**2.5-inch FPV freestyle quadcopter**

**Who and why**
- Rental firms lend these four-rotor, camera-piloted aircraft by the day to pilots who crash them.
- Each unit is inspected at return and goes out again the same day.

**Volume and maker**
- 2,000 a year.
- The maker is a model-aircraft firm with general machining, plastics, composites, sheet-metal and electronics capacity, and the usual outside suppliers.

**Size and mass**
- Below 250 g ready to fly, the regulatory class limit.
- Fits a case compartment 190 × 175 × 85 mm with propellers and antennas fitted and the battery off.

**Performance**
- 14.8 V, 440 W steady.
- 3.5 N full thrust per rotor, in bursts of two seconds.
- Carries a 100 g battery through pull-outs at eight times gravity.

**Must mate with**
- Battery: XT30 plug; strap up to 15 mm wide and 1.5 mm thick.
- Camera: 14 mm wide, one M2 screw each side.
- Flight electronics: M2 holes on a 25.5 mm square.
- Video transmitter, 5.8 GHz, 1 W: M2 holes on a 20 mm square.
- Video antenna: SMA, 17.4 mm across, reaching 66.5 mm from its mounting face.
- Control link: 2.4 GHz receiver with a 53 mm straight antenna.
- Trade propellers: 1.5 mm centre hole, two M2 screws 5 mm apart.

**Use**
- Camera adjustable from level to 40° up. The lens must not be the first thing to hit a wall.
- Survives a 1.5 m drop onto gravel in any attitude.
- Frame damage must be visible to the eye at return.
- All propellers change with one hand tool.
- Dry weather, 0 to 35 °C; grass, gravel and sports halls.

# The design

**What the air and the ground ask**

I start with mass. The limit of 250 g less a 100 g battery leaves 150 g for the aircraft. I carry 105 g as the specified mass, so it flies at 205 g, or 2.0 N. Each rotor then hovers at 0.5 N and has 3.5 N in hand, seven times as much. A pull-out at eight times gravity puts 0.1 × 9.81 × 8 = 8 N on whatever carries the battery. A 1.5 m drop brings 0.205 × 9.81 × 1.5 = 3 J, usually to one arm tip.

**Where the rotors go**

The propellers are 63 mm across. I put the motors at ±46 mm across and ±37 mm fore and aft, a 118 mm diagonal. Neighbouring discs clear each other by 74 − 63 = 11 mm. A square layout on the same diagonal puts each motor 41.7 mm from the centre line, and the disc's inner edge at 10.2 mm. At the tail the posts carry an antenna mount that is 11.4 mm wide a side, so the blades would strike it. With the wide layout the edge is at 14.5 mm, which clears the mount by 3.1 mm.

The battery rides on a top plate, since underneath it would be landed on. Its centre sits 7 mm ahead of the motors' centre, to balance the antennas at the tail.

**A frame that shows its damage**

Carbon laminate is the obvious plate and it is lighter. But a knock can split its layers inside and leave the surface looking sound, which the return inspection would miss. Aluminium 7075-T6 takes a visible bend, and it is equally stiff in every direction, which suits struts that run at several angles. I accept the extra mass.

The bottom plate is one piece, 2.5 mm thick. Two struts, 5 and 4.6 mm wide, meet at each motor; they brace each other against side blows and leave open air under the propeller. If the side strut carried full thrust alone, 3.5 N × 42 mm = 147 N·mm over a section modulus of 5 mm³ gives 30 MPa, against a yield near 500. Crashes govern, not flight. Separate bolted arms could be changed singly, but they add joints that work loose and a second layer under the electronics. The price of one piece is that a bent arm means stripping the aircraft for a new plate.

The top plate is 1.5 mm thick and stands on four 4 mm posts. With 8 N between posts 65.5 mm apart, the moment is 116 N·mm. Through its slots 11.4 mm of width remains, so the stress is near 30 MPa.

All the plates are routed from sheet, which at 2,000 a year needs no special tooling. Three recesses, 1.7 mm deep, and a hole at each arm tip take metal out of the bottom plate.

**Motors**

At full thrust the propeller takes about 30 mN·m at 48,000 rpm, an estimate for the thrust stand. At 4,600 rpm per volt a motor gives 2.08 mN·m per ampere, so that is 14.4 A against a 15 A peak. The stator is 14 mm across and 4 mm high. One of 11 mm and the same height would give about (11/14)² × 31 = 19 mN·m, too little. The drive is direct; a gear stage would only add mass and something to break.

Steady running at 10 A gives 21 mN·m, which is 2.4 N a rotor. Hover needs about 4.3 mN·m, or 2.1 A before friction.

Each bell turns on a 2 mm hardened shaft in two 2 × 5 × 2.5 mm ball bearings. Thrust pulls the bell upward, so a clip and shim under the lower bearing take it. Base and cap are turned and milled from 7075, and the flux ring is turned from steel tube. Stators, magnets and bearings are bought.

The ring's press fit is a tight spot. I estimate 124 MPa at nominal size and 211 MPa for the tightest pair, against 235. Spigot and bore are therefore each held to ±0.007 mm, and the magnets' epoxy bonds the seat as well. But aluminium outgrows steel by 0.0002 mm a degree here, which adds 1.2 MPa, so the tightest ring yields once 20 °C warmer: it needs stronger steel or a lighter fit.

The propellers are moulded polycarbonate with 1.05 mm outer blades, heavier than they need be for flight but sturdier in a strike. I estimate 37 MPa at the root at 48,000 rpm. If a fast dive unloads them to 55,000 rpm, that grows by (55/48)² to 49 MPa, against a yield of 60. That is thin for blades nicked by gravel, so the control board caps the rotors at 48,000 rpm, and nicked propellers have to pass a spin test above it.

**The stack in the middle**

Set square, the 25.5 mm hole pattern puts its screws 12.75 mm out both ways, and a 2.2 mm hole there would break through the body's edge at 13.6 mm. Turned 45°, the screws fall on the centre lines, where the strut roots give them metal. The motor pads also come near the arms.

The transmitter sits square above, on a soft carrier that changes from one pattern to the other. Both boards stand on silicone grommets, because the gyro must not feel the motors and the frame conducts. The posts' 19 mm is this stack's height plus 2.1 mm for the battery strap. With 1.6 mm, a strap of full thickness would have 0.1 mm to spare at rest, but under 8 N the plate sags up to 0.16 mm, and the strap would touch the transmitter's screw heads, which ride on grommets.

**Nose and tail**

The camera hangs between two 1.5 mm side plates, 14 mm apart. Its two screws are the pivot, and their squeeze holds the angle. They sit in round holes, so far back that the lens rim stays more than 1 mm behind the plates' front edge from level to 40°. Slots would let the camera slide 5 mm forward, and the lens would stick out. The plates' tabs sit in slots, and the top plate clamps them down.

An upright video antenna would reach about 90 mm, too tall for the case. I lean it back 48°, which brings the top to 74 mm and stands it nearly upright when the aircraft flies fast with its nose down. It sits in a TPU mount on the rear posts, which gives in a crash and also clips the 2.4 GHz antenna.

TPU feet wrap the arm tips and hold the plate 7 mm up. The motor screws have shoulders that seat on the metal, so the soft feet never carry the motors' clamp. Feet, carrier and mount are moulded: there are 8,000 feet a year, and moulded TPU has no layers to peel apart.

**Wiring and heat**

Three 26 AWG wires run along each side strut under a tape wrap. Two 18 AWG leads leave through the top plate's tail notch to the XT30, with a 470 µF capacitor across the board's battery pads. The antenna's coaxial lead curves over that capacitor. The camera's wires have a loop of slack and a bonded sleeve.

The control board relies on moving air. Two 4 mΩ transistors conduct per motor, so at 10 A the four bridges lose 4 × 2 × 0.004 × 10² = 3.2 W. It must not run under load on the bench without a fan.

**Building and mending**

Motors are built first and screwed on from below, through the feet. Posts, tail mount, receiver, buzzer and capacitor follow, then the control board and camera cage. Every lead is soldered from above while nothing covers the board. The transmitter goes on with its carrier, then the top plate, the antenna and last the propellers. Changing a motor means lifting the top plate and transmitter and unsoldering three wires.

**Check against the brief**

- Below 250 g: not shown until the first one is weighed. The specified 105 g gives 205 g, but adding up the pieces points nearer 120 g empty, before the wires, so about 225 g, and that counts the control board bare.
- Case: met, at 167 × 155 × 74 mm.
- 440 W steady: met at the plug, 440 / 14.8 = 29.7 A of its 30 A, but only while the pack holds 14.8 V; at 14 V the same power draws 31 A, above the board's 30 A limit. Board, lead and motor temperatures in flight are to be tested.
- 3.5 N per rotor: to be tested on the thrust stand at the capped 48,000 rpm, which leaves no speed in hand. The torque isn't sure either: 14.4 A before friction is within 4% of the motor's 15 A peak, so a bigger stator may be needed. Full throttle draws an estimated 50 to 60 A, above the plug's rating, and there is no fuse. Two seconds is a real limit, so the control board keeps it: it then cuts the throttle back to 30 A. It doesn't yet hold off the next burst until the plug has cooled; that must be added, with a pause to be measured.
- Battery at eight times gravity: met for strength; the rotors' 14 N can itself pull only about seven, or 6.3 at 225 g. To ask the buyer: must they reach eight alone? That takes 0.225 × 9.81 × 8 / 4 = 4.4 N each, so bigger motors, and propellers that pull that much within the 48,000 rpm cap.
- Strap: met, with 0.6 mm to spare at full thickness, and 0.44 mm when the plate sags under 8 N.
- Interfaces: met, with 14 mm and an M2 screw a side for the camera, M2 holes on 25.5 and 20 mm squares, an SMA jack, a clip for the 53 mm antenna, an XT30, and a 1.5 mm stud with two M2 threads 5 mm apart for the propeller.
- Tilt from level to 40°, lens behind the plates: met, as the round holes keep the camera from sliding forward.
- 1.5 m drop: doubtful. An arm bears 55 N, which takes 3,000 / 55 = 55 mm to stop 3 J, and a foot holds the plate only 7 mm up. Stronger struts or deeper feet must come first, then the test.
- Visible frame damage: to be tested with bent arms; it is why the plates are metal.
- One tool for propellers: met, eight alike socket screws.
- Out again the same day: not shown with a bent arm; a plate change must be timed, and separate arms drawn if it is too slow.
- Dry weather, 0 to 35 °C, grass and gravel: to be tested. The motors are open, so grit can enter.
- Vibration: I estimate that an arm rings near 200 Hz, which a rotor passes at 12,000 rpm, below hover. Gyro noise there is to be tested.

**Open points**

All of these hold up release.
- Still to be answered: the spin test of nicked propellers, the plug's pause between bursts, all that is marked above as to be tested, timed, weighed or changed, and the question to the buyer about pull-outs.

design.py (build123d, millimetres) builds the pieces and their assembly, and ends with product, the parts list, where each made piece names the folder of its shop programs. Its other words: bodies: what moves as one, the first standing still; joins: how the copies of a body hold; joints: a tree, each at 0 in the pose drawn; holds_by: the pair that keeps a setting, or hand, or load; cables: drawn only; order: each copy with the way it comes from, and how far; show: about six seconds of the product at work; in_place: wound, tied or threaded where it sits; carries: the load of its use; yearly: how many are made in a year; spec: the ratings, loads, sizes and flows of such a product; drives: what moves each axis; tools: tool points with their payload; balances: it walks, flies, swims or balances; tolerances: datums, sizes and fits that matter, by piece. Part 1 of 2:

FILE: design.py
"""2.5-inch FPV freestyle quadcopter. The nose points to -y, the aircraft's left is +x."""
import math

from build123d import *


# Fasteners, all M2
M2, M2_PITCH, M2_CORE, M2_CLEAR = 2, 0.4, 1.6, 2.2
BUTTON_HEAD, WIDE_HEAD, CAP_HEAD, PAN_HEAD = (3.5, 1.3, 0.9, 1.3), (4, 1.3, 0.9, 1.3), (3.8, 2, 0.6, 1.5), (3.8, 1.3, 0.9, 0)  # diameter, height, rounding, hexagon key or 0 for a cross
CROSS_W, CROSS_T, CROSS_DEPTH = 2.2, 0.5, 1.1
NUT_AF, NUT_H = 4, 1.6
FRAME_SCREW, MOTOR_SCREW, CAMERA_SCREW, VTX_SCREW, PROP_SCREW, STACK_SCREW = 6, 6, 4, 8, 7, 15
MOTOR_SHOULDER = (2.8, 1.5)  # the motor screws seat on the arm with a shoulder, so no clamp passes through the soft foot
GRIP, DRAFT = 0.1, 1  # the soft pieces are so much tighter than what they hold; draft in degrees

# Layout
MOTOR_X, MOTOR_Y = 46, 37
ARM_ANGLE = math.degrees(math.atan2(MOTOR_Y, MOTOR_X))
FOOT_H, PLATE_T, POST_L, TOP_T = 7, 2.5, 19, 1.5
EDGE_BREAK, CHAMFERED = 0.3, 30  # the plates' chamfer, and the shortest rim that has it
DECK = FOOT_H + PLATE_T
ROOF = DECK + POST_L
FRONT_POST, REAR_POST = (9, -28.5), (8, 37)
POSTS = [(side * x, y) for x, y in (FRONT_POST, REAR_POST) for side in (1, -1)]
ROTORS = {"front left": (1, -1, 210), "front right": (-1, -1, 225), "rear right": (-1, 1, 134), "rear left": (1, 1, 152)}  # side, end, angle of the screws

# Bottom plate: each arm is a side strut and an end strut (root, angle, width, length) that meet at the motor pad
SIDE_STRUT, END_STRUT = ((19.8, 3.6), 54.5, 5, 32), ((13, 26.5), 13, 4.6, 23.5)
WAIST_X, BODY_X, BODY_Y, FORK_Y, NECK_RUN = 22.6, 13.6, 13.7, 3.3, -9.5
NOSE_X, NOSE_Y, SCALLOP_X, SCALLOP_Y = 10.6, -41, 6, -37
TAIL_R, TAIL_NOTCH = 3.2, (4, 36.7)
PAD = [(-3.8, 6.9, 3), (0, 5.2, 3), (3.8, 6.9, 3), (10.8, 1.4, 2)]  # outward, across, radius
MOTOR_PCD, CLIP_HOLE = 9, 5  # motor face: four M2 on a 9 mm circle
WINDOW, TIE_SLOT, TIE_SLOT_Y, SPARE_SLOT, SPARE_SLOT_R = 10.5, (10.5, 4.2), 13.2, (4.8, 2.2), 12.7
# Recesses under the camera, the stack and the tail, and a hole under each motor, shed some of the metal's weight
RECESSES, RECESS_R, RECESS_DEPTH = [(-31.7, 12, 5), (0, 24, 2 * TIE_SLOT_Y), (32, 19, 5)], 2, 1.7  # y, width, length
TIP_HOLE, TIP_HOLE_AT = 4.5, 6.5
FC_PITCH, VTX_PITCH = 25.5, 20  # standard board patterns, M2
STACK = [(FC_PITCH / math.sqrt(2) * x, FC_PITCH / math.sqrt(2) * y) for x, y in ((1, 0), (0, 1), (-1, 0), (0, -1))]
VTX_HOLES = [(VTX_PITCH / 2 * x, VTX_PITCH / 2 * y) for x, y in ((1, 1), (-1, 1), (-1, -1), (1, -1))]

# Top plate and camera cage
TOP_X, TOP_LOBE_R, TOP_NOTCH = 9.7, 2.7, (4, 34.5)
TOP_SLOTS = [(4, -9.3, 13.5, 4), (4, 11.3, 13.5, 4), (5.8, 26.5, 8.5, 2.3), (3, -25, 4.8, 2)]  # x, y, length, width
CAMERA_W, SIDE_T = 14, 1.5  # takes a 14 mm nano camera
TAB_Y, TAB_L, TAB_PLAY, RELIEF_D = -35.4, 3.6, 0.05, 1.2
CAGE_TIGHT = 0.05  # the cage's front shoulders stand above the posts: the top plate's nose springs over them and clamps them
CAGE_BACK, CAGE_NOSE, CAGE_NOSE_Z, CAGE_CHIN, CAGE_BROW = -32, -51.6, DECK + 9.5, -44, -42.3
CAMERA_Y, CAMERA_Z, CAMERA_TILT = -39.3, DECK + 9.3, 27
CAGE_SLOTS = [(-41.4, 5, 5), (-41.4, -5, 5)]  # these lighten the plate: y, height above the pivot, length
POST_D, POST_THREAD, POST_DRILL, POST_PLAIN = 4, 5, 6.5, 1  # depths

# Foot: x runs outward along the arm
SOLE_T, SOLE_LOBE_R, SOLE_WEB, HEAD_HOLE, FOOT_BLEND = 2.2, 3.7, MOTOR_SHOULDER[1] + 2 * GRIP, 4.2, 1
SKID = [(-2.2, 0.9, 1), (-0.8, 2.3, 1.5), (1.2, 2.2, 1.5), (2.6, 0.9, 1)]  # half outlines: on the floor, at the sole, on top of the toe
KEEL = [(-3.4, 1.3, 1), (-0.6, 5.6, 2), (9, 5.6, 3), (13.4, 1.8, 2.2)]
CROWN = [(-3.4, 1.3, 1), (-0.6, 4.6, 2), (8.4, 4.6, 3), (12.4, 1.4, 1.8)]
KEEL_Z, TOE_BACK, TOE_WALL, TOE_TOP = 4.4, 7.4, DECK + 0.7, DECK + 2

# Motor 1404, from its mounting face
BASE_D, BASE_T, BASE_SCALLOP_R, BASE_SCALLOP_AT = 13.4, 2, 2.6, 7.2
TUBE_D, TUBE_TOP, SHOULDER_D, STEP_D, LEAD_IN = 6.4, 9.2, 6.8, 4.2, 0.15
BEARING_BORE, BEARING_D, BEARING_W, BEARING_SPLIT, BEARING_TIGHT = 2, 5, 2.5, 3.2, 0.01
BEARING_SEAT = BEARING_D - BEARING_TIGHT  # N7; cap and clip keep the bearings against the step between them
STATOR_D, STATOR_H, STATOR_Z, TEETH, TOOTH_W, YOKE_D, SHOE_T, SLOT_GAP = 14, 4, 3.6, 9, 1.5, 7.8, 0.65, 0.9
COIL = [(4.1, 2.7, 5.4), (6.1, 3.9, 6.1)]  # radius, width, height
POLES, AIR_GAP, MAGNET_ARC, GLUE_GAP = 12, 0.2, 24, 0.025  # the magnets are as high as the stator, and level with it
BELL_D, BELL_WALL, BELL_Z, RING_TOP, RIM_TOP, SEAT_Z, SEAT_D = 18.6, 0.9, 2.9, 9.1, 9.8, 12, 9.4
RING_BORE = BELL_D - 2 * BELL_WALL  # this wall carries the magnets' flux at under 1.7 T
SPIGOT_Z, SPIGOT_BORE, SPIGOT_TIGHT, SHAFT_TIGHT = STATOR_Z + STATOR_H, RING_BORE - 1.5, 0.02, 0.01  # the shaft's fit holds 400 N, and leaves the cap's bore at 390 of 500 MPa
SPIGOT_BAND = 0.007  # plus or minus, on the spigot and on the ring's bore
COMB_H, COMB_PLAY, COMB_D = 0.8, 0.2, RING_BORE - 2 * LEAD_IN  # teeth on the spigot's end space the magnets; play in degrees a side
SHIM_D, SHIM_T, CLIP_GROOVE, CLIP_D, CLIP_T, GROOVE_W = 3, 0.3, 1.5, 4, 0.4, 0.5
COLLAR_D, COLLAR_T = 2.8, 0.3  # the cap is pressed home on the shaft's collar, which rides on the upper bearing's inner ring
END_PLAY = 0.1  # set by the shaft's length from collar to groove
CEILING, CLIP_Z = TUBE_TOP + COLLAR_T, -SHIM_T - END_PLAY - CLIP_T
VENTS, VENT_APEX, VENT_SPREAD, VENT_ARCH, VENT_LEG, VENT_BREAK = 6, 4.4, 36, 1.4, 6.5, 0.25
VENT_FLOOR = CEILING - 0.1  # the windows run out over the rim
SHAFT_END, STUD_D, STUD_L, PROP_PITCH = -1.5, 1.5, 3, 5  # T-mount: 1.5 mm stud, two M2 screws 5 mm apart

# Propeller, anticlockwise hand
PROP_D, BLADES, HUB_H, HUB_DRAFT, PROP_HOLE, PROP_BORE, BLADE_CAMBER = 63, 3, 5, 1, 2.2, 1.55, 0.03
BORE_DEPTH, DIMPLE_D, DIMPLE_DEPTH = STUD_L + 0.3, 2, 0.6  # the gate is trimmed into a dimple on the hub's top
TRAILING_EDGE, ROOT_BLEND = 0.3, 0.8
AEROFOIL = [(0, 0), (0.015, 0.42), (0.06, 0.78), (0.17, 0.98), (0.35, 1), (0.6, 1), (0.85, 0.95), (0.94, 0.62), (1, 0)]  # share of the chord, share of the swell
# The root swells, and lies in line with the blade's pull of 170 N at 48,000 rpm.
BLADE = [  # radius, leading edge's angle and height, trailing edge's angle and height, thickness
    (4.2, 56, 3.7, -44, 1.5, 2.2), (9, 43, 5.1, -22, 1, 1.25), (14, 34.5, 6, -14, 1, 1.1),
    (18, 25.5, 6, -12, 1, 1.05), (24, 14, 5.1, -12, 1.1, 1.05), (32, 1.8, 3.9, -13, 1.3, 1.05)]

# Board stack
GROMMET_D, GROMMET_NECK, BOARD_T = 4.5, 3, 1.6
FC_LIFT, VTX_LIFT, GROMMET_TOP = 3.6, 1.8, 1.3  # the grommets' flanges as fitted: the nuts squeeze them by an eighth
FC_SIZE, FC_R, FC_TURN, FC_Z = 32, 3.2, 45, DECK + FC_LIFT
CARRIER_Z, CARRIER_LEG, CARRIER_T, CARRIER_R = FC_Z + BOARD_T + GROMMET_TOP, 2, 2.4, 2.5
CARRIER_WINDOW, NUT_TRAP = 17, 0.8  # air for the transmitter, and pockets that hold its nuts against turning
CARRIER_TOP = CARRIER_Z + CARRIER_LEG + CARRIER_T
VTX_SIZE, VTX_CORNER, VTX_Z = 29, 5, CARRIER_TOP + VTX_LIFT  # nothing on it comes within 2.1 of the top plate: the battery's strap passes there

# Rear mount and antennas
SLEEVE_R, SLEEVE_WINDOW, CHEEK_IN, CHEEK_OUT, BAND_OUT, BAND_H = 3.2, (12, 1), 8, 10.3, 11, (4.4, 2)  # window: height, and its edge ahead of the post's axis
LUG_Y, LUG_Z, LUG_SIZE, LUG_SLOT, LUG_LEAN, LUG_SLIT, CHEEK_DIP = 56.8, DECK + 4, (11.6, 9), (6, 2.6), 105, 1.1, (50, DECK + 10.4)
SMA_Y, SMA_Z, SMA_RISE, SEAT_T, SEAT_FRONT, SEAT_LOW, SEAT_ARCH, SEAT_BOSS = 43.5, DECK + 14.2, 42, 2.5, 38.5, 11.5, 2, (11.4, 1.2)
MOUNT_TOP, SEAT_KEY = ROOF + GRIP, 1.5  # the top plate squeezes the sleeves
SMA_D, SMA_PITCH, SMA_HOLE, SMA_AF, SMA_BARREL, SMA_NUT = 6.35, 0.706, 6.5, 8, 8.5, 2  # SMA, 1/4-36 UNS
COUPLING, RADOME, RADOME_D = (4.5, 12.5), (54.5, 66.5), 17.4
STEM = [(3.2, 12.5, 0), (3.2, 22.5, 2), (2.6, 24, 1), (2.6, 27, 1), (2.2, 28, 1), (2.2, 32, 0), (1.8, 32, 0), (1.8, 50, 0), (3.1, 50, 0.7), (3.1, 54.5, 0)]  # radius, height, rounding
LABEL_W, LABEL_FOOT, LABEL_DEPTH = 12, 2.2, 0.3
DIPOLE_Y, DIPOLE_Z, DIPOLE_L, DIPOLE_D = 51.7, DECK + 1.3, 53, 1.5
DIPOLE_SLIT, DIPOLE_FLARE = 1, 0.5

# Tail electronics and leads
BATTERY_Y = -7  # here a 100 g battery brings the centre of mass between the rotors
RX_SIZE, RX_AT = (17, 10, 3.2), (1, 28.5)
CAN_D, CAN_L, CAN_X, CAN_Y, CAN_LEGS = 8, 11.5, -1, 27.5, 3.5
FOAM_SIZE, FOAM_T = (10.5, 5, 1), 0.6  # as cut, and as pressed under the can
CAN_Z = DECK + RX_SIZE[2] + FOAM_T + CAN_D / 2
BUZZER_D, BUZZER_H, BUZZER_AT = 9, 4.2, (-13.8, 26.7)
TIE_W, TIE_T, TIE_HEAD = 1.8, 0.7, (3.2, 3.6, 3.8)
RX_TIE = ((-6.9, 22.5), 73, 15.2)  # where it rises, its heading, its span
WRAP_RUN, WRAP_L, WRAP_T = 20, 8, 0.25
RELIEF_Y, RELIEF_L, RELIEF_T = -24.5, 6, 0.3  # sleeve that anchors the camera's lead
PLUG_AT, PLUG_SIZE, PLUG_PINS, SHRINK_D, SHRINK_L = (4.5, 61, DECK + 39.7), (10.2, 5.2, 10.5), 5, 3.3, 13.5  # XT30
PLUG_SKIRT, PLUG_WAIST = 1.5, (1.9, 1.4)  # the rim round the cups; the grip's place and width
PHASE_D, LEAD_D, SIGNAL_D, COAX_D = 1, 2.3, 0.8, 1.1

# Solder pads of the control board, in its own coordinates
PAD_EDGE, PHASE_PITCH = 14.35, 3.8
PHASE_PADS = {end: [first + PHASE_PITCH * k for k in range(3)] for end, first in ((-1, 1.1), (1, -1.65))}  # front and rear motors, toward the side corners
BATTERY_PADS = {"plus": (8.7, 13.5), "minus": (5.3, 13.5)}  # plated holes, like all that follow but the camera's
CAN_PADS = {"plus": (10, 15.1), "minus": (4.1, 15.1)}
SIGNAL_PITCH, OUTER_ROW, INNER_ROW, ROW_END = 1.4, 15, 13.5, 9.95
CAMERA_PADS = [(-8.5 + SIGNAL_PITCH * k, -14.8) for k in range(3)]  # video, 5 V, ground
VTX_PADS = [(INNER_ROW, ROW_END - SIGNAL_PITCH * k) for k in range(1, 5)]  # battery, ground, video, settings
RX_PADS = [(OUTER_ROW, y) for _, y in VTX_PADS]  # 5 V, ground, receive, transmit
BUZZER_PADS = [(OUTER_ROW, ROW_END), (INNER_ROW, ROW_END)]  # 5 V, switched ground


def rounded(corners):
    """A face through the corners (x, y, radius)."""
    with BuildSketch(mode=Mode.PRIVATE) as outline:
        with BuildLine():
            FilletPolyline([c[:2] for c in corners], radius=[c[2] for c in corners], close=True)
        make_face()
    face = outline.sketch.face()
    return face if face.normal_at().Z > 0 else -face


def flipped(corners, x=1, y=1):
    """The mirror image of a run of corners, in reverse order."""
    return [(x * a, y * b, r) for a, b, r in reversed(corners)]


def turned(x, y, angle, origin=(0, 0)):
    c, s = math.cos(math.radians(angle)), math.sin(math.radians(angle))
    return origin[0] + x * c - y * s, origin[1] + x * s + y * c


def on_strut(strut, run, side=0):
    """A point so far along a strut: on its centre line, or on its left (1) or right (-1) edge."""
    return turned(run, side * strut[2] / 2, strut[1], strut[0])


def edge_at(strut, side, x=None, y=None):
    """Where an edge of a strut reaches x or y."""
    x0, y0 = on_strut(strut, 0, side)
    slope = math.tan(math.radians(strut[1]))
    return (x, y0 + (x - x0) * slope) if y is None else (x0 + (y - y0) / slope, y)


def arm_place(side, end):
    """At a motor's axis, with x outward along its arm."""
    return Pos(side * MOTOR_X, end * MOTOR_Y) * Rot(0, 0, math.degrees(math.atan2(end * MOTOR_Y, side * MOTOR_X)))


MOTOR_HOLES = [turned(MOTOR_PCD / 2, 0, 45 + 90 * k) for k in range(4)]
PROP_HOLES = [(PROP_PITCH / 2, 0), (-PROP_PITCH / 2, 0)]
SIDE_X = (CAMERA_W + SIDE_T) / 2


def tab_slots():
    """Alike in the bottom and top plates. The round ends meet the tabs' chamfered corners."""
    with BuildSketch(mode=Mode.PRIVATE) as cuts:
        with Locations((SIDE_X, TAB_Y), (-SIDE_X, TAB_Y)):
            SlotOverall(TAB_L + 0.6 + TAB_PLAY, SIDE_T + TAB_PLAY, rotation=90)
    return cuts.sketch


def recesses():
    with BuildSketch(mode=Mode.PRIVATE) as floors:
        for y, width, length in RECESSES:
            with Locations((0, y)):
                RectangleRounded(width, length, RECESS_R)
    return floors.sketch


def rims(plate, underside=True):
    """The edges of a plate's outline and large windows, on its top face and its underside."""
    faces = plate.faces().sort_by(Axis.Z)
    return [edge for face in [faces[-1]] + [faces[0]] * underside for wire in face.wires() if wire.length > CHAMFERED for edge in wire.edges()]


def nose():
    """Corners of the nose, from the centre line outward."""
    return [(SCALLOP_X - 1.5, SCALLOP_Y, 4), (SCALLOP_X, NOSE_Y, 0.8), (NOSE_X, NOSE_Y, 1.5)]


def make_bottom_plate():
    """An arm bears 55 N and rings at about 200 Hz."""
    pad = [(*turned(u, v, ARM_ANGLE, (MOTOR_X, MOTOR_Y)), r) for u, v, r in flipped(PAD, y=-1)[::-1] + PAD[::-1]]
    arm = [(*edge_at(SIDE_STRUT, -1, x=WAIST_X), 5), (*on_strut(SIDE_STRUT, SIDE_STRUT[3], -1), 7), *pad, (*on_strut(END_STRUT, END_STRUT[3], 1), 7)]
    tail_x, tail_y = REAR_POST[0] + TAIL_R, REAR_POST[1] + TAIL_R
    tail = [(*edge_at(END_STRUT, 1, x=tail_x), 1.5), (tail_x, tail_y, 3), (TAIL_NOTCH[0] + 1.5, tail_y, 2.5), (*TAIL_NOTCH, 1.5)]
    half = nose() + flipped([*arm, (*edge_at(END_STRUT, 1, x=NOSE_X), 3)], y=-1) + arm + tail
    side_edge = Axis((*on_strut(SIDE_STRUT, 0, 1), 0), (*turned(1, 0, SIDE_STRUT[1]), 0))
    apex = side_edge.intersect(Axis((*on_strut(END_STRUT, 0, -1), 0), (*turned(1, 0, END_STRUT[1]), 0)))
    fork = [(apex.X, apex.Y, 2.2), (*on_strut(END_STRUT, NECK_RUN, -1), 1.5), (BODY_X, BODY_Y, 3), (BODY_X, FORK_Y, 1.3), (*edge_at(SIDE_STRUT, 1, y=FORK_Y), 1.3)]
    with BuildPart() as plate:
        with BuildSketch():
            add(rounded(half + flipped(half, x=-1)))
            for side, end, _ in ROTORS.values():
                add(rounded(flipped(fork, side, end)), mode=Mode.SUBTRACT)
                with Locations(arm_place(side, end)):
                    Circle(CLIP_HOLE / 2, mode=Mode.SUBTRACT)
                    with Locations(*MOTOR_HOLES):
                        Circle(M2_CLEAR / 2, mode=Mode.SUBTRACT)
                    with Locations((TIP_HOLE_AT, 0)):
                        Circle(TIP_HOLE / 2, mode=Mode.SUBTRACT)
            RectangleRounded(WINDOW, WINDOW, 1.5, rotation=FC_TURN, mode=Mode.SUBTRACT)
            with Locations((0, TIE_SLOT_Y), (0, -TIE_SLOT_Y)):
                SlotOverall(*TIE_SLOT, mode=Mode.SUBTRACT)
            with PolarLocations(SPARE_SLOT_R, 4, 45):
                SlotOverall(*SPARE_SLOT, mode=Mode.SUBTRACT)
            with Locations(*POSTS, *STACK):
                Circle(M2_CLEAR / 2, mode=Mode.SUBTRACT)
            add(tab_slots(), mode=Mode.SUBTRACT)
        extrude(amount=PLATE_T)
        chamfer(rims(plate), EDGE_BREAK)
        with BuildSketch(Plane.XY.offset(PLATE_T)):
            add(recesses())
        extrude(amount=-RECESS_DEPTH, mode=Mode.SUBTRACT)
    return plate.part


def make_top_plate():
    (fx, fy), (rx, ry) = FRONT_POST, REAR_POST
    half = nose() + [(NOSE_X, fy - 3.5, 2), (fx + TOP_LOBE_R, fy - 1.7, 2.5), (fx + TOP_LOBE_R, fy + 1.7, 2.5), (TOP_X, fy + 4, 2),
                     (TOP_X, ry - 4, 2), (rx + TAIL_R, ry - 2, 3), (rx + TAIL_R, ry + TAIL_R, 3), (TOP_NOTCH[0] + 1.5, ry + TAIL_R, 2.5), (*TOP_NOTCH, 3)]
    with BuildPart() as plate:
        with BuildSketch():
            add(rounded(half + flipped(half, x=-1)))
            for x, y, length, width in TOP_SLOTS:
                with Locations((x, y), (-x, y)):
                    SlotOverall(length, width, rotation=90, mode=Mode.SUBTRACT)
            with Locations(*POSTS):
                Circle(M2_CLEAR / 2, mode=Mode.SUBTRACT)
            add(tab_slots(), mode=Mode.SUBTRACT)
        extrude(amount=TOP_T)
        chamfer(rims(plate, underside=False), EDGE_BREAK)
    return plate.part


def make_side_plate():
    """Lies flat: its x is the aircraft's y, its y the height."""
    front, back, lip, top = TAB_Y - TAB_L / 2, TAB_Y + TAB_L / 2, NOSE_Y - TAB_PLAY, ROOF + TOP_T
    with BuildPart() as plate:
        with BuildSketch():
            with BuildLine():
                Polyline((CAGE_CHIN, FOOT_H), (lip, FOOT_H), (lip, DECK), (front, DECK), (front, FOOT_H), (back, FOOT_H), (back, DECK), (CAGE_BACK, DECK),
                         (CAGE_BACK, ROOF), (back, ROOF), (back, top), (front, top), (front, ROOF + CAGE_TIGHT), (lip, ROOF + CAGE_TIGHT), (lip, top), (CAGE_BROW, top))
                brow = TangentArc((CAGE_NOSE, CAGE_NOSE_Z), (CAGE_BROW, top), tangent=(0, 1))
                jaw = JernArc(brow @ 0, (0, -1), 10, 43)
                Line(jaw @ 1, (CAGE_CHIN, FOOT_H))
            make_face()
        extrude(amount=SIDE_T)
        chamfer(rims(plate), EDGE_BREAK)
        with BuildSketch():
            for y, dy, roof in ((lip, 1, ROOF + CAGE_TIGHT), (front, -1, ROOF + CAGE_TIGHT), (back, 1, ROOF)):  # cutter reliefs let the shoulders seat
                with Locations((y + dy * RELIEF_D / 3, DECK - RELIEF_D / 3), (y + dy * RELIEF_D / 3, roof + RELIEF_D / 3)):
                    Circle(RELIEF_D / 2)
            with Locations((CAMERA_Y, CAMERA_Z)):  # a round hole: in a slot the lens could slide out past the plates
                Circle(M2_CLEAR / 2)
            for y, z, length in CAGE_SLOTS:
                with Locations((y, CAMERA_Z + z)):
                    SlotOverall(length, M2_CLEAR)
        extrude(amount=SIDE_T, mode=Mode.SUBTRACT)
    return plate.part


def make_post():
    """Knurled between its plain ends."""
    with BuildPart() as post:
        Cylinder(POST_D / 2, POST_L, align=(Align.CENTER, Align.CENTER, Align.MIN))
        chamfer(post.edges().filter_by(GeomType.CIRCLE), LEAD_IN)
        with Locations(Plane.XY.offset(POST_L), Plane(origin=(0, 0, 0), z_dir=(0, 0, -1))):
            CounterBoreHole(M2_CORE / 2, M2 / 2, POST_THREAD, POST_DRILL)
    return post.part


def make_foot():
    """Skid and bumper for an arm's tip."""
    drafted = [(0.99 * u, 0.99 * v, r) for u, v, r in KEEL]
    tip = [(*PAD[2][:2], 0), PAD[3]]
    with BuildPart() as foot:
        for z, half in ((0, SKID), (KEEL_Z, drafted), (FOOT_H, KEEL), (TOE_WALL, drafted), (TOE_TOP, CROWN)):
            with BuildSketch(Plane.XY.offset(z)):
                add(rounded(half + flipped(half, y=-1)))
        loft(ruled=True)
        fillet(foot.edges().group_by(Axis.Z)[0], FOOT_BLEND)
        with Locations((TOE_BACK, 0, FOOT_H)):
            Box(BELL_D, BELL_D, TOE_TOP, align=(Align.MAX, Align.CENTER, Align.MIN), mode=Mode.SUBTRACT)
        with BuildPart() as lobes:
            with Locations(*[(x, y, FOOT_H - SOLE_T / 2) for x, y in MOTOR_HOLES]):
                Cylinder(SOLE_LOBE_R, SOLE_T)
            fillet(lobes.edges().group_by(Axis.Z)[0], FOOT_BLEND)
        with BuildPart(mode=Mode.SUBTRACT):  # pocket for the arm's tip; its roof rises toward the mouth
            with BuildSketch(Plane.XY.offset(FOOT_H)):
                add(rounded(tip + flipped(tip, y=-1)))
            extrude(amount=2 * PLATE_T)
            split(bisect_by=Plane((PAD[3][0], 0, DECK)).rotated((0, 3 * DRAFT, 0)), keep=Keep.BOTTOM)
        with Locations(*[Plane((x, y, 0), z_dir=(0, 0, -1)) for x, y in MOTOR_HOLES]):
            CounterBoreHole(MOTOR_SHOULDER[0] / 2, HEAD_HOLE / 2, FOOT_H - SOLE_WEB, FOOT_H)
    return foot.part


def make_carrier():
    """Carries the 20 mm transmitter over the diagonal 25.5 mm board."""
    with BuildPart() as carrier:
        with BuildSketch(Plane.XY.offset(CARRIER_LEG)):
            RectangleRounded(FC_PITCH + 2 * CARRIER_R, FC_PITCH + 2 * CARRIER_R, CARRIER_R, rotation=FC_TURN)
            with Locations(*VTX_HOLES):
                Circle(CARRIER_R)
            RectangleRounded(CARRIER_WINDOW, CARRIER_WINDOW, CARRIER_R, rotation=FC_TURN, mode=Mode.SUBTRACT)
        extrude(amount=CARRIER_T)
        with BuildSketch(Plane.XY.offset(CARRIER_LEG)):
            with Locations(*STACK):
                Circle(CARRIER_R - 0.1)
        extrude(amount=-CARRIER_LEG, taper=DRAFT)
        with BuildSketch(Plane.XY.offset(CARRIER_LEG)):  # open outward
            with PolarLocations(VTX_PITCH / math.sqrt(2), 4, 45):
                RegularPolygon(NUT_AF / 2, 6, major_radius=False)
                Rectangle(2 * CARRIER_R, NUT_AF, align=(Align.MIN, Align.CENTER))
        extrude(amount=NUT_TRAP, mode=Mode.SUBTRACT)
        with Locations(*STACK, *VTX_HOLES):
            Hole(M2_CLEAR / 2)
    return carrier.part


SMA_PLANE = Plane((0, SMA_Y, SMA_Z), (1, 0, 0), (0, *turned(1, 0, SMA_RISE)))


def on_seat(down, deep=0):
    """The y and z of a point so far down the antenna seat's slope from the jack, and so deep under its face."""
    return turned(-deep, -down, SMA_RISE, (SMA_Y, SMA_Z))


def make_rear_mount():
    """Two sleeves for the rear posts, two cheeks with lugs, and the sloped antenna seat."""
    (post_x, post_y), height, thick, slope = REAR_POST, MOUNT_TOP - DECK, SEAT_T + SEAT_KEY, math.tan(math.radians(SMA_RISE))
    taper = height * math.tan(math.radians(DRAFT)) / 2
    crest, under = (SMA_Y - (MOUNT_TOP - SMA_Z) * slope, MOUNT_TOP), (SEAT_FRONT, on_seat(0, thick)[1] + (on_seat(0, thick)[0] - SEAT_FRONT) / slope)
    with BuildPart() as mount:
        with BuildSketch(Plane.YZ.offset(CHEEK_OUT)):
            add(rounded([(post_y, DECK, 0), (LUG_Y, DECK, 0), (LUG_Y, LUG_Z + LUG_SIZE[1] / 2, 0), (*CHEEK_DIP, 4), (*crest, 0), (post_y, MOUNT_TOP, 0)]))
        extrude(amount=-CHEEK_IN)
        with BuildSketch(Plane.YZ.offset(BAND_OUT)):  # the thicker band and lug
            with Locations((LUG_Y, LUG_Z)):
                SlotOverall(*LUG_SIZE, rotation=LUG_LEAN)
            Polygon((post_y, DECK), (LUG_Y, DECK), (LUG_Y, DECK + BAND_H[1]), (post_y, DECK + BAND_H[0]), align=None)
        extrude(amount=-CHEEK_IN)
        split(bisect_by=Plane((CHEEK_IN, 0, DECK), z_dir=(1, 0, math.tan(math.radians(DRAFT)))))
        with Locations((post_x, post_y, DECK)):
            Cone(SLEEVE_R - taper / 2, SLEEVE_R + taper, height, align=(Align.CENTER, Align.CENTER, Align.MIN))
        with BuildPart():
            with BuildSketch(Plane.YZ):
                Polygon(crest, (SEAT_FRONT - 0.1, MOUNT_TOP), under, on_seat(SEAT_LOW, thick), on_seat(SEAT_LOW), align=None)
            extrude(amount=CHEEK_IN + 1, dir=(1, 0, 0))
            with BuildSketch(SMA_PLANE):
                with Locations((0, SEAT_LOW)):
                    Ellipse(CHEEK_IN - 0.5, SEAT_ARCH)
            extrude(amount=-thick, mode=Mode.SUBTRACT)
        with BuildSketch(Plane.YZ.offset(CHEEK_IN - 1)):
            with Locations(Pos(LUG_Y, LUG_Z) * Rot(0, 0, LUG_LEAN)):
                SlotOverall(*LUG_SLOT)
                Rectangle(LUG_SIZE[0], LUG_SLIT, align=(Align.MAX, Align.CENTER))
            with Locations((DIPOLE_Y, DIPOLE_Z)):  # grips the T antenna
                Circle((DIPOLE_D - 2 * GRIP) / 2)
                Rectangle(DIPOLE_SLIT, DIPOLE_Z - DECK, align=(Align.CENTER, Align.MAX))
            with Locations((DIPOLE_Y, DECK)):
                Trapezoid(DIPOLE_SLIT + 2 * DIPOLE_FLARE, DIPOLE_FLARE, 45, align=(Align.CENTER, Align.MIN))
        extrude(amount=BAND_OUT, mode=Mode.SUBTRACT)
        with Locations((post_x, post_y, MOUNT_TOP)):
            Hole((POST_D - GRIP) / 2)
        with BuildSketch(Plane.YZ.offset(post_x)):
            with Locations((post_y - SLEEVE_WINDOW[1], DECK + POST_L / 2)):
                Ellipse(SLEEVE_R, SLEEVE_WINDOW[0] / 2, align=(Align.MAX, Align.CENTER))
        extrude(amount=2 * SLEEVE_R, mode=Mode.SUBTRACT)
        mirror(about=Plane.YZ)
        with BuildSketch(SMA_PLANE):
            Circle(SEAT_BOSS[0] / 2)
        extrude(amount=SEAT_BOSS[1], taper=90 - SMA_RISE + DRAFT)
        with Locations(SMA_PLANE.offset(SEAT_BOSS[1])):
            Hole(SMA_HOLE / 2, SEAT_BOSS[1] + SEAT_T)
        with BuildSketch(SMA_PLANE.offset(-SEAT_T)):
            RegularPolygon(SMA_AF / 2, 6, major_radius=False, rotation=30)
            Rectangle(SMA_AF, SEAT_LOW, align=(Align.CENTER, Align.MIN))
        extrude(amount=-SMA_NUT, mode=Mode.SUBTRACT)
    return mount.part


def make_motor_base():
    bore, seat = STEP_D / 2, BEARING_SEAT / 2
    with BuildPart() as base:
        with BuildSketch(Plane.XZ):
            Polygon((seat + LEAD_IN, 0), (BASE_D / 2, 0), (BASE_D / 2, BASE_T), (SHOULDER_D / 2, BASE_T), (SHOULDER_D / 2, STATOR_Z), (TUBE_D / 2, STATOR_Z),
                    (TUBE_D / 2, TUBE_TOP - LEAD_IN), (TUBE_D / 2 - LEAD_IN, TUBE_TOP), (seat + LEAD_IN, TUBE_TOP), (seat, TUBE_TOP - LEAD_IN),
                    (seat, TUBE_TOP - BEARING_W), (bore, TUBE_TOP - BEARING_W), (bore, BEARING_W), (seat, BEARING_W), (seat, LEAD_IN), align=None)
        revolve(axis=Axis.Z)
        with PolarLocations(BASE_SCALLOP_AT, 4):  # air for the windings, and the leads' way out
            Cylinder(BASE_SCALLOP_R, 2 * BASE_T, mode=Mode.SUBTRACT)
        with Locations(*MOTOR_HOLES):
            Cylinder(M2 / 2, 2 * BASE_T, mode=Mode.SUBTRACT)
    return base.part


def vent():
    """An arched window of the bell cap on +x."""
    return rounded([(VENT_APEX, 0, VENT_ARCH), *[(*turned(VENT_LEG, 0, angle, (VENT_APEX, 0)), 0) for angle in (-VENT_SPREAD, VENT_SPREAD)]])


def magnet_gap():
    """The room between two teeth of the bell cap, on +x."""
    half = MAGNET_ARC / 2 + COMB_PLAY
    return rounded([(*turned(r, 0, angle), 0) for r, angle in ((STATOR_D / 2, -half), (BELL_D / 2, -half), (BELL_D / 2, half), (STATOR_D / 2, half))])


def make_bell_cap():
    bore, spigot, comb = BEARING_BORE / 2, (RING_BORE + SPIGOT_TIGHT) / 2, SPIGOT_Z - COMB_H
    with BuildPart() as cap:
        with BuildSketch(Plane.XZ):
            Polygon((bore, CEILING), (SPIGOT_BORE / 2, CEILING), (SPIGOT_BORE / 2, comb), (COMB_D / 2, comb), (COMB_D / 2, SPIGOT_Z), (spigot, SPIGOT_Z + LEAD_IN),
                    (spigot, RING_TOP), (BELL_D / 2, RING_TOP), (BELL_D / 2, RIM_TOP), (SEAT_D / 2, SEAT_Z), (bore, SEAT_Z), align=None)
        revolve(axis=Axis.Z)
        with BuildSketch(Plane.XY.offset(VENT_FLOOR)):
            with PolarLocations(0, VENTS, 180 / VENTS):
                add(vent())
        extrude(amount=SEAT_Z, mode=Mode.SUBTRACT)
        dome = cap.faces().filter_by(GeomType.CONE).sort_by(SortBy.AREA)[-1]
        chamfer(dome.edges().filter_by(GeomType.CIRCLE, reverse=True).filter_by(GeomType.LINE, reverse=True), VENT_BREAK)
        with Locations(*PROP_HOLES):
            Hole(M2 / 2)
        with BuildSketch(Plane.XY.offset(SPIGOT_Z)):
            with PolarLocations(0, POLES):
                add(magnet_gap())
        extrude(amount=-COMB_H, mode=Mode.SUBTRACT)
    return cap.part


def tube(outside, inside, z0, z1):
    with BuildPart() as ring:
        with BuildSketch(Plane.XY.offset(z0)):
            Circle(outside / 2)
            Circle(inside / 2, mode=Mode.SUBTRACT)
        extrude(amount=z1 - z0)
    return ring.part


def make_flux_ring():
    with BuildPart() as ring:
        add(tube(BELL_D, RING_BORE, BELL_Z, RING_TOP))
        chamfer(ring.edges().group_by(Axis.Z)[0].sort_by(SortBy.RADIUS)[-1], LEAD_IN)
    return ring.part


def make_shaft():
    r, seat, stud, groove, top = BEARING_BORE / 2, (BEARING_BORE + SHAFT_TIGHT) / 2, STUD_D / 2, CLIP_Z, SEAT_Z + STUD_L
    with BuildPart() as shaft:
        with BuildSketch(Plane.XZ):
            Polygon((0, SHAFT_END), (r - LEAD_IN, SHAFT_END), (r, SHAFT_END + LEAD_IN), (r, groove), (CLIP_GROOVE / 2, groove), (CLIP_GROOVE / 2, groove + GROOVE_W),
                    (r, groove + GROOVE_W), (r, TUBE_TOP), (COLLAR_D / 2, TUBE_TOP), (COLLAR_D / 2, CEILING), (seat, CEILING), (seat, SEAT_Z - seat + stud), (stud, SEAT_Z),
                    (stud, top - LEAD_IN), (stud - LEAD_IN, top), (0, top), align=None)
        revolve(axis=Axis.Z)
    return shaft.part


def make_magnet():
    with BuildPart() as magnet:
        with BuildSketch(Plane.XZ.rotated((0, 0, -MAGNET_ARC / 2))):
            with Locations((STATOR_D / 2 + AIR_GAP, STATOR_Z)):
                Rectangle((RING_BORE - STATOR_D) / 2 - AIR_GAP - GLUE_GAP, STATOR_H, align=Align.MIN)
        revolve(axis=Axis.Z, revolution_arc=MAGNET_ARC)
    return magnet.part


def make_stator_core():
    with BuildPart() as core:
        with BuildSketch(Plane.XY.offset(STATOR_Z)):
            Circle(STATOR_D / 2)
            Circle(STATOR_D / 2 - SHOE_T, mode=Mode.SUBTRACT)
            with PolarLocations(STATOR_D / 2, TEETH):
                Rectangle(3 * SHOE_T, SLOT_GAP, mode=Mode.SUBTRACT)
            with PolarLocations(0, TEETH, 180):
                Rectangle(STATOR_D / 2 - SHOE_T / 2, TOOTH_W, align=(Align.MIN, Align.CENTER))
            Circle(YOKE_D / 2)
            Circle(TUBE_D / 2 + GLUE_GAP, mode=Mode.SUBTRACT)
        extrude(amount=STATOR_H)
    return core.part


def make_winding():
    """Nine coils and the ring of wire that links them."""
    middle = STATOR_Z + STATOR_H / 2
    with BuildPart() as coil:
        for radius, width, height in COIL:
            with BuildSketch(Plane.YZ.offset(radius)):
                with Locations((0, middle)):
                    RectangleRounded(width, height, width / 3)
        loft()
        with Locations((0, 0, middle)):
            Box(STATOR_D, TOOTH_W, STATOR_H, mode=Mode.SUBTRACT)
    with BuildPart() as winding:
        with PolarLocations(0, TEETH, 180):
            add(coil.part)
        add(tube(2 * COIL[0][0] + 1.6, 2 * COIL[0][0] + 0.8, STATOR_Z - 0.5, STATOR_Z - 0.1))
    return winding.part


def make_clip():
    with BuildPart() as clip:
        with BuildSketch():
            Circle(CLIP_D / 2)
            Circle(CLIP_GROOVE / 2, mode=Mode.SUBTRACT)
            Polygon((0, -0.55), (CLIP_D / 2, -0.85), (CLIP_D / 2, 0.85), (0, 0.55), align=None, mode=Mode.SUBTRACT)
        extrude(amount=CLIP_T)
    return clip.part


def blade_line(row, hand):
    """The upright plane through a blade section's two edges, and the section's mean line in it."""
    radius, lead, lead_z, trail, trail_z, _ = row
    start, end = Vector(turned(radius, 0, hand * lead)), Vector(turned(radius, 0, hand * trail))
    chord, way = (end - start).length, (end - start).normalized()
    plane = Plane(start, way, way.cross(Vector(0, 0, 1)))
    return plane, [(chord * f, lead_z + (trail_z - lead_z) * f + 4 * BLADE_CAMBER * chord * f * (1 - f)) for f, _ in AEROFOIL]


def make_propeller(hand=1):
    """hand: 1 turns anticlockwise seen from above, -1 clockwise."""
    with BuildPart() as blade:
        for row in BLADE:
            plane, mean = blade_line(row, hand)
            edges = [TRAILING_EDGE * f for f, _ in AEROFOIL]
            upright = [row[5] * math.hypot(1, (row[4] - row[2]) / mean[-1][0] + 4 * BLADE_CAMBER * (1 - 2 * f)) for f, _ in AEROFOIL]
            halves = [(edge + (full - edge) * swell) / 2 for edge, full, (_, swell) in zip(edges, upright, AEROFOIL)]
            with BuildSketch(plane):
                with BuildLine():
                    back = Spline([(s, z + h) for (s, z), h in zip(mean, halves)])
                    belly = Spline([(s, z - h) for (s, z), h in zip(mean, halves)])
                    Line(back @ 1, belly @ 1)
                make_face()
        loft()
        Cylinder(PROP_D / 2, 4 * HUB_H, mode=Mode.INTERSECT)
    with BuildPart() as propeller:
        Cone(SEAT_D / 2, SEAT_D / 2 - 2 * HUB_H * math.tan(math.radians(HUB_DRAFT)), 2 * HUB_H, rotation=(0, 0, 180), align=(Align.CENTER, Align.CENTER, Align.MIN))
        with PolarLocations(0, BLADES):
            add(blade.part)
        fillet(propeller.faces().filter_by(GeomType.CONE).edges().filter_by(GeomType.BSPLINE), ROOT_BLEND)
        with BuildSketch(Plane.XY.offset(HUB_H)):  # the blends run out over the hub's top
            Circle(SEAT_D / 2 + ROOT_BLEND)
        extrude(amount=HUB_H, mode=Mode.SUBTRACT)
        Cylinder(PROP_BORE / 2, BORE_DEPTH, align=(Align.CENTER, Align.CENTER, Align.MIN), mode=Mode.SUBTRACT)
        with Locations((0, 0, HUB_H)):
            Cone(0, DIMPLE_D / 2, DIMPLE_DEPTH, align=(Align.CENTER, Align.CENTER, Align.MAX), mode=Mode.SUBTRACT)
        with Locations(*PROP_HOLES):
            Hole(PROP_HOLE / 2)
    return propeller.part


def make_propeller_ccw():
    return make_propeller(1)


def make_propeller_cw():
    return make_propeller(-1)


def make_control_board():
    with BuildPart() as board:
        with BuildSketch():
            RectangleRounded(FC_SIZE, FC_SIZE, FC_R)
            with GridLocations(FC_PITCH, FC_PITCH, 2, 2):
                Circle(GROMMET_NECK / 2, mode=Mode.SUBTRACT)
        extrude(amount=BOARD_T)
    return board.part


def make_grommet(lift):
    with BuildPart() as grommet:
        add(tube(GROMMET_D, M2, 0, lift + BOARD_T + GROMMET_TOP))
        fillet(grommet.edges().filter_by(GeomType.CIRCLE).group_by(SortBy.RADIUS)[-1], 0.5)
        add(tube(GROMMET_D + 1, GROMMET_NECK, lift, lift + BOARD_T), mode=Mode.SUBTRACT)
    return grommet.part


def make_screw(length, head, shoulder=None):
    head_d, head_h, rounding, key = head
    with BuildPart() as screw:
        Cylinder(head_d / 2, head_h, align=(Align.CENTER, Align.CENTER, Align.MIN))
        fillet(screw.edges().group_by(Axis.Z)[-1], rounding)
        Cylinder(M2 / 2, length, align=(Align.CENTER, Align.CENTER, Align.MAX))
        chamfer(screw.edges().group_by(Axis.Z)[0], 0.24)
        if shoulder:
            Cylinder(shoulder[0] / 2, shoulder[1], align=(Align.CENTER, Align.CENTER, Align.MAX))
        if key:
            with BuildSketch(Plane.XY.offset(head_h)):
                RegularPolygon(key / 2, 6, major_radius=False)
            extrude(amount=-0.6 * head_h, mode=Mode.SUBTRACT)
        else:
            with BuildSketch(Plane.XZ, Plane.YZ):
                Polygon((-CROSS_W / 2, head_h), (-CROSS_T / 2, head_h - CROSS_DEPTH), (CROSS_T / 2, head_h - CROSS_DEPTH), (CROSS_W / 2, head_h), align=None)
            extrude(amount=CROSS_T / 2, both=True, mode=Mode.SUBTRACT)
    return screw.part


def hexagon(across, bore, z0, z1):
    with BuildPart() as nut:
        with BuildSketch(Plane.XY.offset(z0)):
            RegularPolygon(across / 2, 6, major_radius=False)
            Circle(bore / 2, mode=Mode.SUBTRACT)
        extrude(amount=z1 - z0)
        with BuildSketch(Plane.XZ):
            edge = 0.07 * across
            Polygon((0, z0), (across / 2, z0), (0.6 * across, z0 + edge), (0.6 * across, z1 - edge), (across / 2, z1), (0, z1), align=None)
        revolve(axis=Axis.Z, mode=Mode.INTERSECT)
    return nut.part


# Camera, about its pivot, looking along +z
LENS_D, LENS_FRONT, GLASS_D, HOLDER_D, SENSOR_Z, SENSOR_T, EAR_D, EAR_THREAD = 9, 9.4, 6.8, 8.6, -3, 1, 3.6, 3
LENS_RINGS = [(1.8, 0.15), (3.4, 0.3)]  # diameter, depth
CAMERA_SOCKET, CAMERA_SOCKET_AT = (5.5, 2.6, 2.6), (2.5, -4)


def make_camera_holder():
    with BuildPart() as holder:
        with BuildSketch(Plane.XY.offset(SENSOR_Z)):
            RectangleRounded(CAMERA_W - 2.5, CAMERA_W - 4.5, 1)
        extrude(amount=4)
        Cylinder(HOLDER_D / 2, 4, align=(Align.CENTER, Align.CENTER, Align.MIN))
        Cylinder(HOLDER_D / 2 - 0.5, LENS_FRONT - 1, align=(Align.CENTER, Align.CENTER, Align.MIN))
        add(tube(LENS_D, GLASS_D, LENS_FRONT - 3, LENS_FRONT))
        chamfer(holder.edges().group_by(Axis.Z)[-1].sort_by(SortBy.RADIUS)[-1], 0.3)
        Cylinder(EAR_D / 2, CAMERA_W, rotation=(0, 90, 0))
        with Locations(Plane.YZ.offset(CAMERA_W / 2), (-Plane.YZ).offset(CAMERA_W / 2)):
            Hole(M2 / 2, EAR_THREAD)
    return holder.part


def make_camera_glass():
    with BuildPart() as glass:
        with BuildSketch(Plane.XZ):
            with BuildLine():
                Polyline((0, LENS_FRONT), (0, LENS_FRONT - 1), (GLASS_D / 2, LENS_FRONT - 1), (GLASS_D / 2, LENS_FRONT - 0.7))
                TangentArc((0, LENS_FRONT), (GLASS_D / 2, LENS_FRONT - 0.7), tangent=(1, 0))
            make_face()
        revolve(axis=Axis.Z)
        for d, depth in LENS_RINGS:
            add(tube(d + 0.3, d, LENS_FRONT - depth, LENS_FRONT), mode=Mode.SUBTRACT)
    return glass.part


def make_camera_board():
    with BuildPart() as board:
        with BuildSketch(Plane.XY.offset(SENSOR_Z)):
            RectangleRounded(CAMERA_W - 0.4, CAMERA_W, 0.8)
            with Locations((-6.2, -5)):
                with GridLocations(0, 1.3, 1, 3):
                    Circle(0.3, mode=Mode.SUBTRACT)
        extrude(amount=-SENSOR_T)
        with Locations((0, 1, SENSOR_Z - SENSOR_T)):
            Box(6, 6, 1.6)  # processor
        with Locations((5, -5.8, SENSOR_Z)):
            Box(2, 1.6, 1.2)  # crystal
        with Locations(Pos(-3.6, 6, SENSOR_Z), Pos(-6.2, 5, SENSOR_Z) * Rot(0, 0, 90)):
            Box(1.6, 0.8, 1.4)
    return board.part


def make_camera_socket():
    """Three ways at 1.25 mm, with its plug in it"""
    with BuildPart() as socket:
        with Locations((*CAMERA_SOCKET_AT, SENSOR_Z - SENSOR_T)):
            Box(*CAMERA_SOCKET, align=(Align.CENTER, Align.CENTER, Align.MAX))
        chamfer(socket.edges().group_by(Axis.Z)[0], 0.3)
    return socket.part

def make_vtx_board():
    with BuildPart() as board:
        with BuildSketch() as outline:
            Rectangle(VTX_SIZE, VTX_SIZE)
            chamfer(outline.vertices(), VTX_CORNER)
            with Locations(*VTX_HOLES):
                Circle(GROMMET_NECK / 2, mode=Mode.SUBTRACT)
            with PolarLocations((VTX_SIZE - VTX_CORNER) / math.sqrt(2), 2, 225, 180):  # perforations where it left its panel
                with GridLocations(0, 0.9, 1, 7):
                    Circle(0.25, mode=Mode.SUBTRACT)
        extrude(amount=BOARD_T)
        with Locations((13.4, 0, BOARD_T)):
            with GridLocations(0, 3.6, 1, 4):
                Box(0.8, 1.6, 1.4)
        with Locations((9, 1, BOARD_T)):
            Box(7, 7, 2)  # synthesiser
        with Locations((-1.5, -1, BOARD_T)):
            Box(12, 13, 3)  # shield over the amplifier
        with Locations((2, -11, BOARD_T)):
            Box(3.2, 2.5, 1.8)  # crystal
    return board.part


VTX_BUTTON, VTX_BUTTON_AT, VTX_COAX_AT = (2.8, 4.5, 2.6), (-12.9, 0), (0.4, 12.2, BOARD_T + 1.3)
VTX_COAX, MMCX_D, MMCX_NOSE, MMCX_L = (3, 4.6, 2.6), 2.6, (1.8, 2.5), 4.5
VTX_SOCKET, VTX_SOCKET_AT = (5.4, 4.2, 2.6), (4.9, 12.4)
MMCX = Pos(VTX_COAX_AT) * Pos(0, VTX_COAX[1] / 2) * Rot(-90, 0, 0)


def make_vtx_button():
    """Sets channel and power."""
    with BuildPart() as button:
        with Locations((*VTX_BUTTON_AT, BOARD_T)):
            Box(*VTX_BUTTON, align=(Align.CENTER, Align.CENTER, Align.MIN))
        chamfer(button.edges().group_by(Axis.Z)[-1], 0.3)
    return button.part


def make_vtx_coax_socket():
    """MMCX, facing the tail."""
    with BuildPart() as socket:
        with Locations(VTX_COAX_AT):
            Box(*VTX_COAX)
        with Locations(MMCX):
            Hole(MMCX_NOSE[0] / 2, MMCX_NOSE[1])
    return socket.part


def make_pigtail_plug():
    with BuildPart() as plug:
        Cylinder(MMCX_D / 2, MMCX_L, align=(Align.CENTER, Align.CENTER, Align.MIN))
        Cylinder(MMCX_NOSE[0] / 2, MMCX_NOSE[1], align=(Align.CENTER, Align.CENTER, Align.MAX))
        chamfer(plug.edges().group_by(Axis.Z)[0] + plug.edges().group_by(Axis.Z)[-1], 0.3)
    return plug.part


def make_vtx_socket():
    """Four ways at 1 mm, keyed, with its plug in it"""
    with BuildPart() as socket:
        with Locations((*VTX_SOCKET_AT, BOARD_T)):
            Box(*VTX_SOCKET, align=(Align.CENTER, Align.CENTER, Align.MIN))
        chamfer(socket.edges().group_by(Axis.Z)[-1], 0.3)
    return socket.part


def make_sma_jack():
    with BuildPart() as jack:
        add(hexagon(SMA_AF, 1.3, -SEAT_T - SMA_NUT, -SEAT_T), rotation=(0, 0, 30))
        add(tube(SMA_D, 1.3, -SEAT_T, SMA_BARREL))
        with Locations((0, 0, -SEAT_T - SMA_NUT)):
            Cylinder(1.3, 2, align=(Align.CENTER, Align.CENTER, Align.MAX))
    return jack.part


def make_antenna_plug():
    with BuildPart() as plug:
        add(hexagon(SMA_AF, SMA_D, COUPLING[0] + 1.5, COUPLING[1]))
        add(tube(SMA_AF - 0.2, SMA_D, COUPLING[0], COUPLING[0] + 1.5))
        with Locations((0, 0, SMA_BARREL)):
            Cylinder(SMA_D / 2, COUPLING[1] - SMA_BARREL, align=(Align.CENTER, Align.CENTER, Align.MIN))
    return plug.part


def make_antenna_body():
    """Sleeved coaxial stem, and the cap over the element, with a sunk panel for its label."""
    with BuildPart() as antenna:
        with BuildSketch(Plane.XZ):
            add(rounded([(0, STEM[0][1], 0), *STEM, (RADOME_D / 2, RADOME[0], 1), (RADOME_D / 2, RADOME[1], 1), (0, RADOME[1], 0)]))
        revolve(axis=Axis.Z)
        with BuildPart(mode=Mode.SUBTRACT):
            with BuildSketch(Plane.XZ):
                with Locations((0, RADOME[0] + LABEL_FOOT)):
                    RectangleRounded(LABEL_W, RADOME_D, 1.2, align=(Align.CENTER, Align.MIN))
            extrude(amount=RADOME_D)
            Cylinder(RADOME_D / 2 - LABEL_DEPTH, 4 * RADOME[1], mode=Mode.SUBTRACT)
    return antenna.part


def make_dipole_wire():
    with BuildPart() as wire:
        Cylinder(DIPOLE_D / 2, DIPOLE_L, rotation=(0, 90, 0))
        fillet(wire.edges().filter_by(GeomType.CIRCLE), 0.4)
    return wire.part


def make_dipole_feed():
    outline = [(1.4, -6.5, 0), (5.5, -0.8, 0), (5.5, 3.2, 0)]
    with BuildPart() as feed:
        extrude(rounded(outline + flipped(outline, x=-1)), 1.8, both=True)
        chamfer(feed.edges().filter_by(Axis.Z, reverse=True), 0.5)
        Cylinder(DIPOLE_D / 2, DIPOLE_L, rotation=(0, 90, 0), mode=Mode.SUBTRACT)
    return feed.part


def make_receiver():
    with BuildPart() as receiver:
        Box(*RX_SIZE, align=(Align.CENTER, Align.CENTER, Align.MIN))
        fillet(receiver.edges().filter_by(Axis.X), 0.8)
    return receiver.part


def make_buzzer():
    with BuildPart() as buzzer:
        Cylinder(BUZZER_D / 2, BUZZER_H, align=(Align.CENTER, Align.CENTER, Align.MIN))
        fillet(buzzer.edges().group_by(Axis.Z)[-1], 0.4)
        with Locations((-2.2, -1.2, BUZZER_H)):
            Hole(0.8, 1)
    return buzzer.part


def make_capacitor():
    with BuildPart() as can:
        Cylinder(CAN_D / 2, CAN_L, align=(Align.CENTER, Align.CENTER, Align.MIN))
        fillet(can.edges().filter_by(GeomType.CIRCLE), 0.5)
        with Locations((0, 0, 1.5)):
            Torus(CAN_D / 2 + 0.25, 0.55, mode=Mode.SUBTRACT)
    return can.part


def make_foam_tape():
    """Between receiver and capacitor, pressed to the can's shape"""
    with BuildPart() as tape:
        Box(*FOAM_SIZE, align=(Align.CENTER, Align.CENTER, Align.MIN))
        with Locations((0, 0, FOAM_T + CAN_D / 2)):
            Cylinder(CAN_D / 2, CAN_L, rotation=(0, 90, 0), mode=Mode.SUBTRACT)
    return tape.part


def make_tie(loop, head):
    """A cable tie drawn round the corners loop (along, height), with its head at head."""
    with BuildPart() as tie:
        with BuildSketch(Plane.XZ):
            inside = rounded([(u, z, 0) for u, z in loop])
            offset(add(inside), TIE_T)
            add(inside, mode=Mode.SUBTRACT)
        extrude(amount=TIE_W / 2, both=True)
        with BuildPart() as lock:
            with Locations((head[0] + TIE_T / 2, 0, head[1])):
                Box(*TIE_HEAD, align=(Align.MIN, Align.CENTER, Align.CENTER))
            fillet(lock.edges(), 0.4)
    return tie.part


def make_receiver_tie():
    span, top = RX_TIE[2], DECK + RX_SIZE[2]
    return make_tie([(0, FOOT_H), (span, FOOT_H), (span, DECK + 2), (span - 3.5, top), (0, top)], (span, DECK))


def make_buzzer_tie():
    strut, can, top = END_STRUT[2] / 2 + 0.2, BUZZER_D / 2, DECK + BUZZER_H
    return make_tie([(-strut, FOOT_H), (strut, FOOT_H), (can, DECK - 0.3), (can, top), (-can, top), (-can, DECK - 0.3)], (can, DECK + 1))


def make_wrap():
    """Cloth tape round a side strut and its three wires; z runs along the strut."""
    half, wires = SIDE_STRUT[2] / 2, 1.5 * PHASE_D + 0.4
    inside = [(half, 0, 0), (half, PLATE_T, 0), (wires, PLATE_T + PHASE_D + 0.15, 0.4)]
    with BuildPart() as wrap:
        with BuildSketch():
            core = rounded(inside + flipped(inside, x=-1))
            offset(add(core), WRAP_T)
            add(core, mode=Mode.SUBTRACT)
        extrude(amount=WRAP_L / 2, both=True)
    return wrap.part


def make_lead_sleeve():
    """Shrunk round the camera's three wires, and bonded to the bottom plate"""
    width, height = 3 * SIGNAL_D + 0.2, SIGNAL_D + 0.1
    with BuildPart() as sleeve:
        with BuildSketch(Plane.YZ):
            with Locations((0, RELIEF_T + height / 2)):
                SlotOverall(width + 2 * RELIEF_T, height + 2 * RELIEF_T)
                SlotOverall(width, height, mode=Mode.SUBTRACT)
        extrude(amount=RELIEF_L / 2, both=True)
    return sleeve.part


def make_plug_body():
    """XT30 male; the leads leave along -z."""
    width, depth, length = PLUG_SIZE
    shell = rounded([(width / 2, depth / 2, 0.6), (-width / 2, depth / 2, 2.2), (-width / 2, -depth / 2, 2.2), (width / 2, -depth / 2, 0.6)])
    with BuildPart() as plug:
        extrude(shell, length)
        for z, deep in ((length, -6.5), (0, PLUG_SKIRT)):
            with BuildSketch(Plane.XY.offset(z)):
                offset(add(shell), -0.5)
            extrude(amount=deep, mode=Mode.SUBTRACT)
        with BuildSketch(Plane.XY.offset(PLUG_WAIST[0])):
            add(shell)
            offset(shell, -0.2, mode=Mode.SUBTRACT)
        extrude(amount=PLUG_WAIST[1], mode=Mode.SUBTRACT)
        with GridLocations(PLUG_PINS, 0, 2, 1):
            Hole(1)
    return plug.part


def make_plug_pin():
    with BuildPart() as pin:
        Cylinder(1, PLUG_SIZE[2] - 1, align=(Align.CENTER, Align.CENTER, Align.MIN))
        fillet(pin.edges().group_by(Axis.Z)[-1], 0.6)
        with Locations((0, 0, PLUG_SKIRT)):
            Cylinder(LEAD_D / 2 + 0.1, 3 + PLUG_SKIRT, align=(Align.CENTER, Align.CENTER, Align.MAX))
    return pin.part


ARMS = [arm_place(side, end) for side, end, _ in ROTORS.values()]
STATORS = [Pos(0, 0, DECK) * arm for arm in ARMS]
BELLS = [Pos(side * MOTOR_X, end * MOTOR_Y, DECK) * Rot(0, 0, angle) for side, end, angle in ROTORS.values()]
BEARING_LEVELS = (0, TUBE_TOP - BEARING_W)
CAMERA = Pos(0, CAMERA_Y, CAMERA_Z) * Rot(90 - CAMERA_TILT, 0, 0)
FC = Pos(0, 0, FC_Z) * Rot(0, 0, FC_TURN)
PLUG = Location(Plane(PLUG_AT, (1, 0, 0), SMA_PLANE.z_dir))
UNDER = Rot(180, 0, 0)


def wrap_place(side, end):
    x, y = on_strut(SIDE_STRUT, WRAP_RUN)
    dx, dy = turned(1, 0, SIDE_STRUT[1])
    return Location(Plane((side * x, end * y, FOOT_H), (-end * dy, side * dx, 0), (side * dx, end * dy, 0)))


if __name__ == "__main__":
    side_plate, post, foot, wrap = make_side_plate(), make_post(), make_foot(), make_wrap()
    grommet, short_grommet = make_grommet(FC_LIFT), make_grommet(VTX_LIFT)
    base, cap, ring, shaft, magnet = make_motor_base(), make_bell_cap(), make_flux_ring(), make_shaft(), make_magnet()
    core, winding, clip, shim = make_stator_core(), make_winding(), make_clip(), tube(SHIM_D, BEARING_BORE + 0.05, 0, SHIM_T)
    outer, inner = tube(BEARING_D, BEARING_SPLIT + 0.1, 0, BEARING_W), tube(BEARING_SPLIT, BEARING_BORE, 0, BEARING_W)
    cw, ccw, nut, pin = make_propeller_cw(), make_propeller_ccw(), hexagon(NUT_AF, M2, 0, NUT_H), make_plug_pin()
    frame_screw, camera_screw, vtx_screw = make_screw(FRAME_SCREW, PAN_HEAD), make_screw(CAMERA_SCREW, BUTTON_HEAD), make_screw(VTX_SCREW, PAN_HEAD)
    prop_screw, stack_screw, motor_screw = make_screw(PROP_SCREW, CAP_HEAD), make_screw(STACK_SCREW, BUTTON_HEAD), make_screw(MOTOR_SCREW, WIDE_HEAD, MOTOR_SHOULDER)
    shrink = tube(SHRINK_D, LEAD_D + 0.2, -SHRINK_L, PLUG_SKIRT)
    assembly = Compound(children=[
        Pos(0, 0, FOOT_H) * make_bottom_plate(),  # Bottom plate-1
        Pos(0, 0, ROOF) * make_top_plate(),  # Top plate-1
        *[Location(Plane.YZ.offset(x - SIDE_T / 2)) * side_plate for x in (SIDE_X, -SIDE_X)],  # Side plate
        *[Pos(x, y, DECK) * post for x, y in POSTS],  # Post
        *[Pos(x, y, FOOT_H) * UNDER * frame_screw for x, y in POSTS],  # Frame screw
        *[Pos(x, y, ROOF + TOP_T) * frame_screw for x, y in POSTS],  # Frame screw
        *[arm * foot for arm in ARMS],  # Foot
        *[arm * Pos(x, y, FOOT_H - MOTOR_SHOULDER[1]) * UNDER * motor_screw for arm in ARMS for x, y in MOTOR_HOLES],  # Motor screw
        *[at * base for at in STATORS],  # Motor base
        *[at * core for at in STATORS],  # Stator core
        *[at * winding for at in STATORS],  # Winding
        *[at * Pos(0, 0, z) * outer for at in STATORS for z in BEARING_LEVELS],  # Bearing outer ring
        *[at * Pos(0, 0, z) * inner for at in BELLS for z in BEARING_LEVELS],  # Bearing inner ring
        *[at * shaft for at in BELLS],  # Shaft
        *[at * cap for at in BELLS],  # Bell cap
        *[at * ring for at in BELLS],  # Flux ring
        *[at * Rot(0, 0, 360 / POLES * k) * magnet for at in BELLS for k in range(POLES)],  # Magnet
        *[at * Pos(0, 0, -SHIM_T) * shim for at in BELLS],  # Shim
        *[at * Pos(0, 0, CLIP_Z) * clip for at in BELLS],  # Clip
        *[at * Pos(0, 0, SEAT_Z) * cw for at in BELLS[0::2]],  # Propeller CW
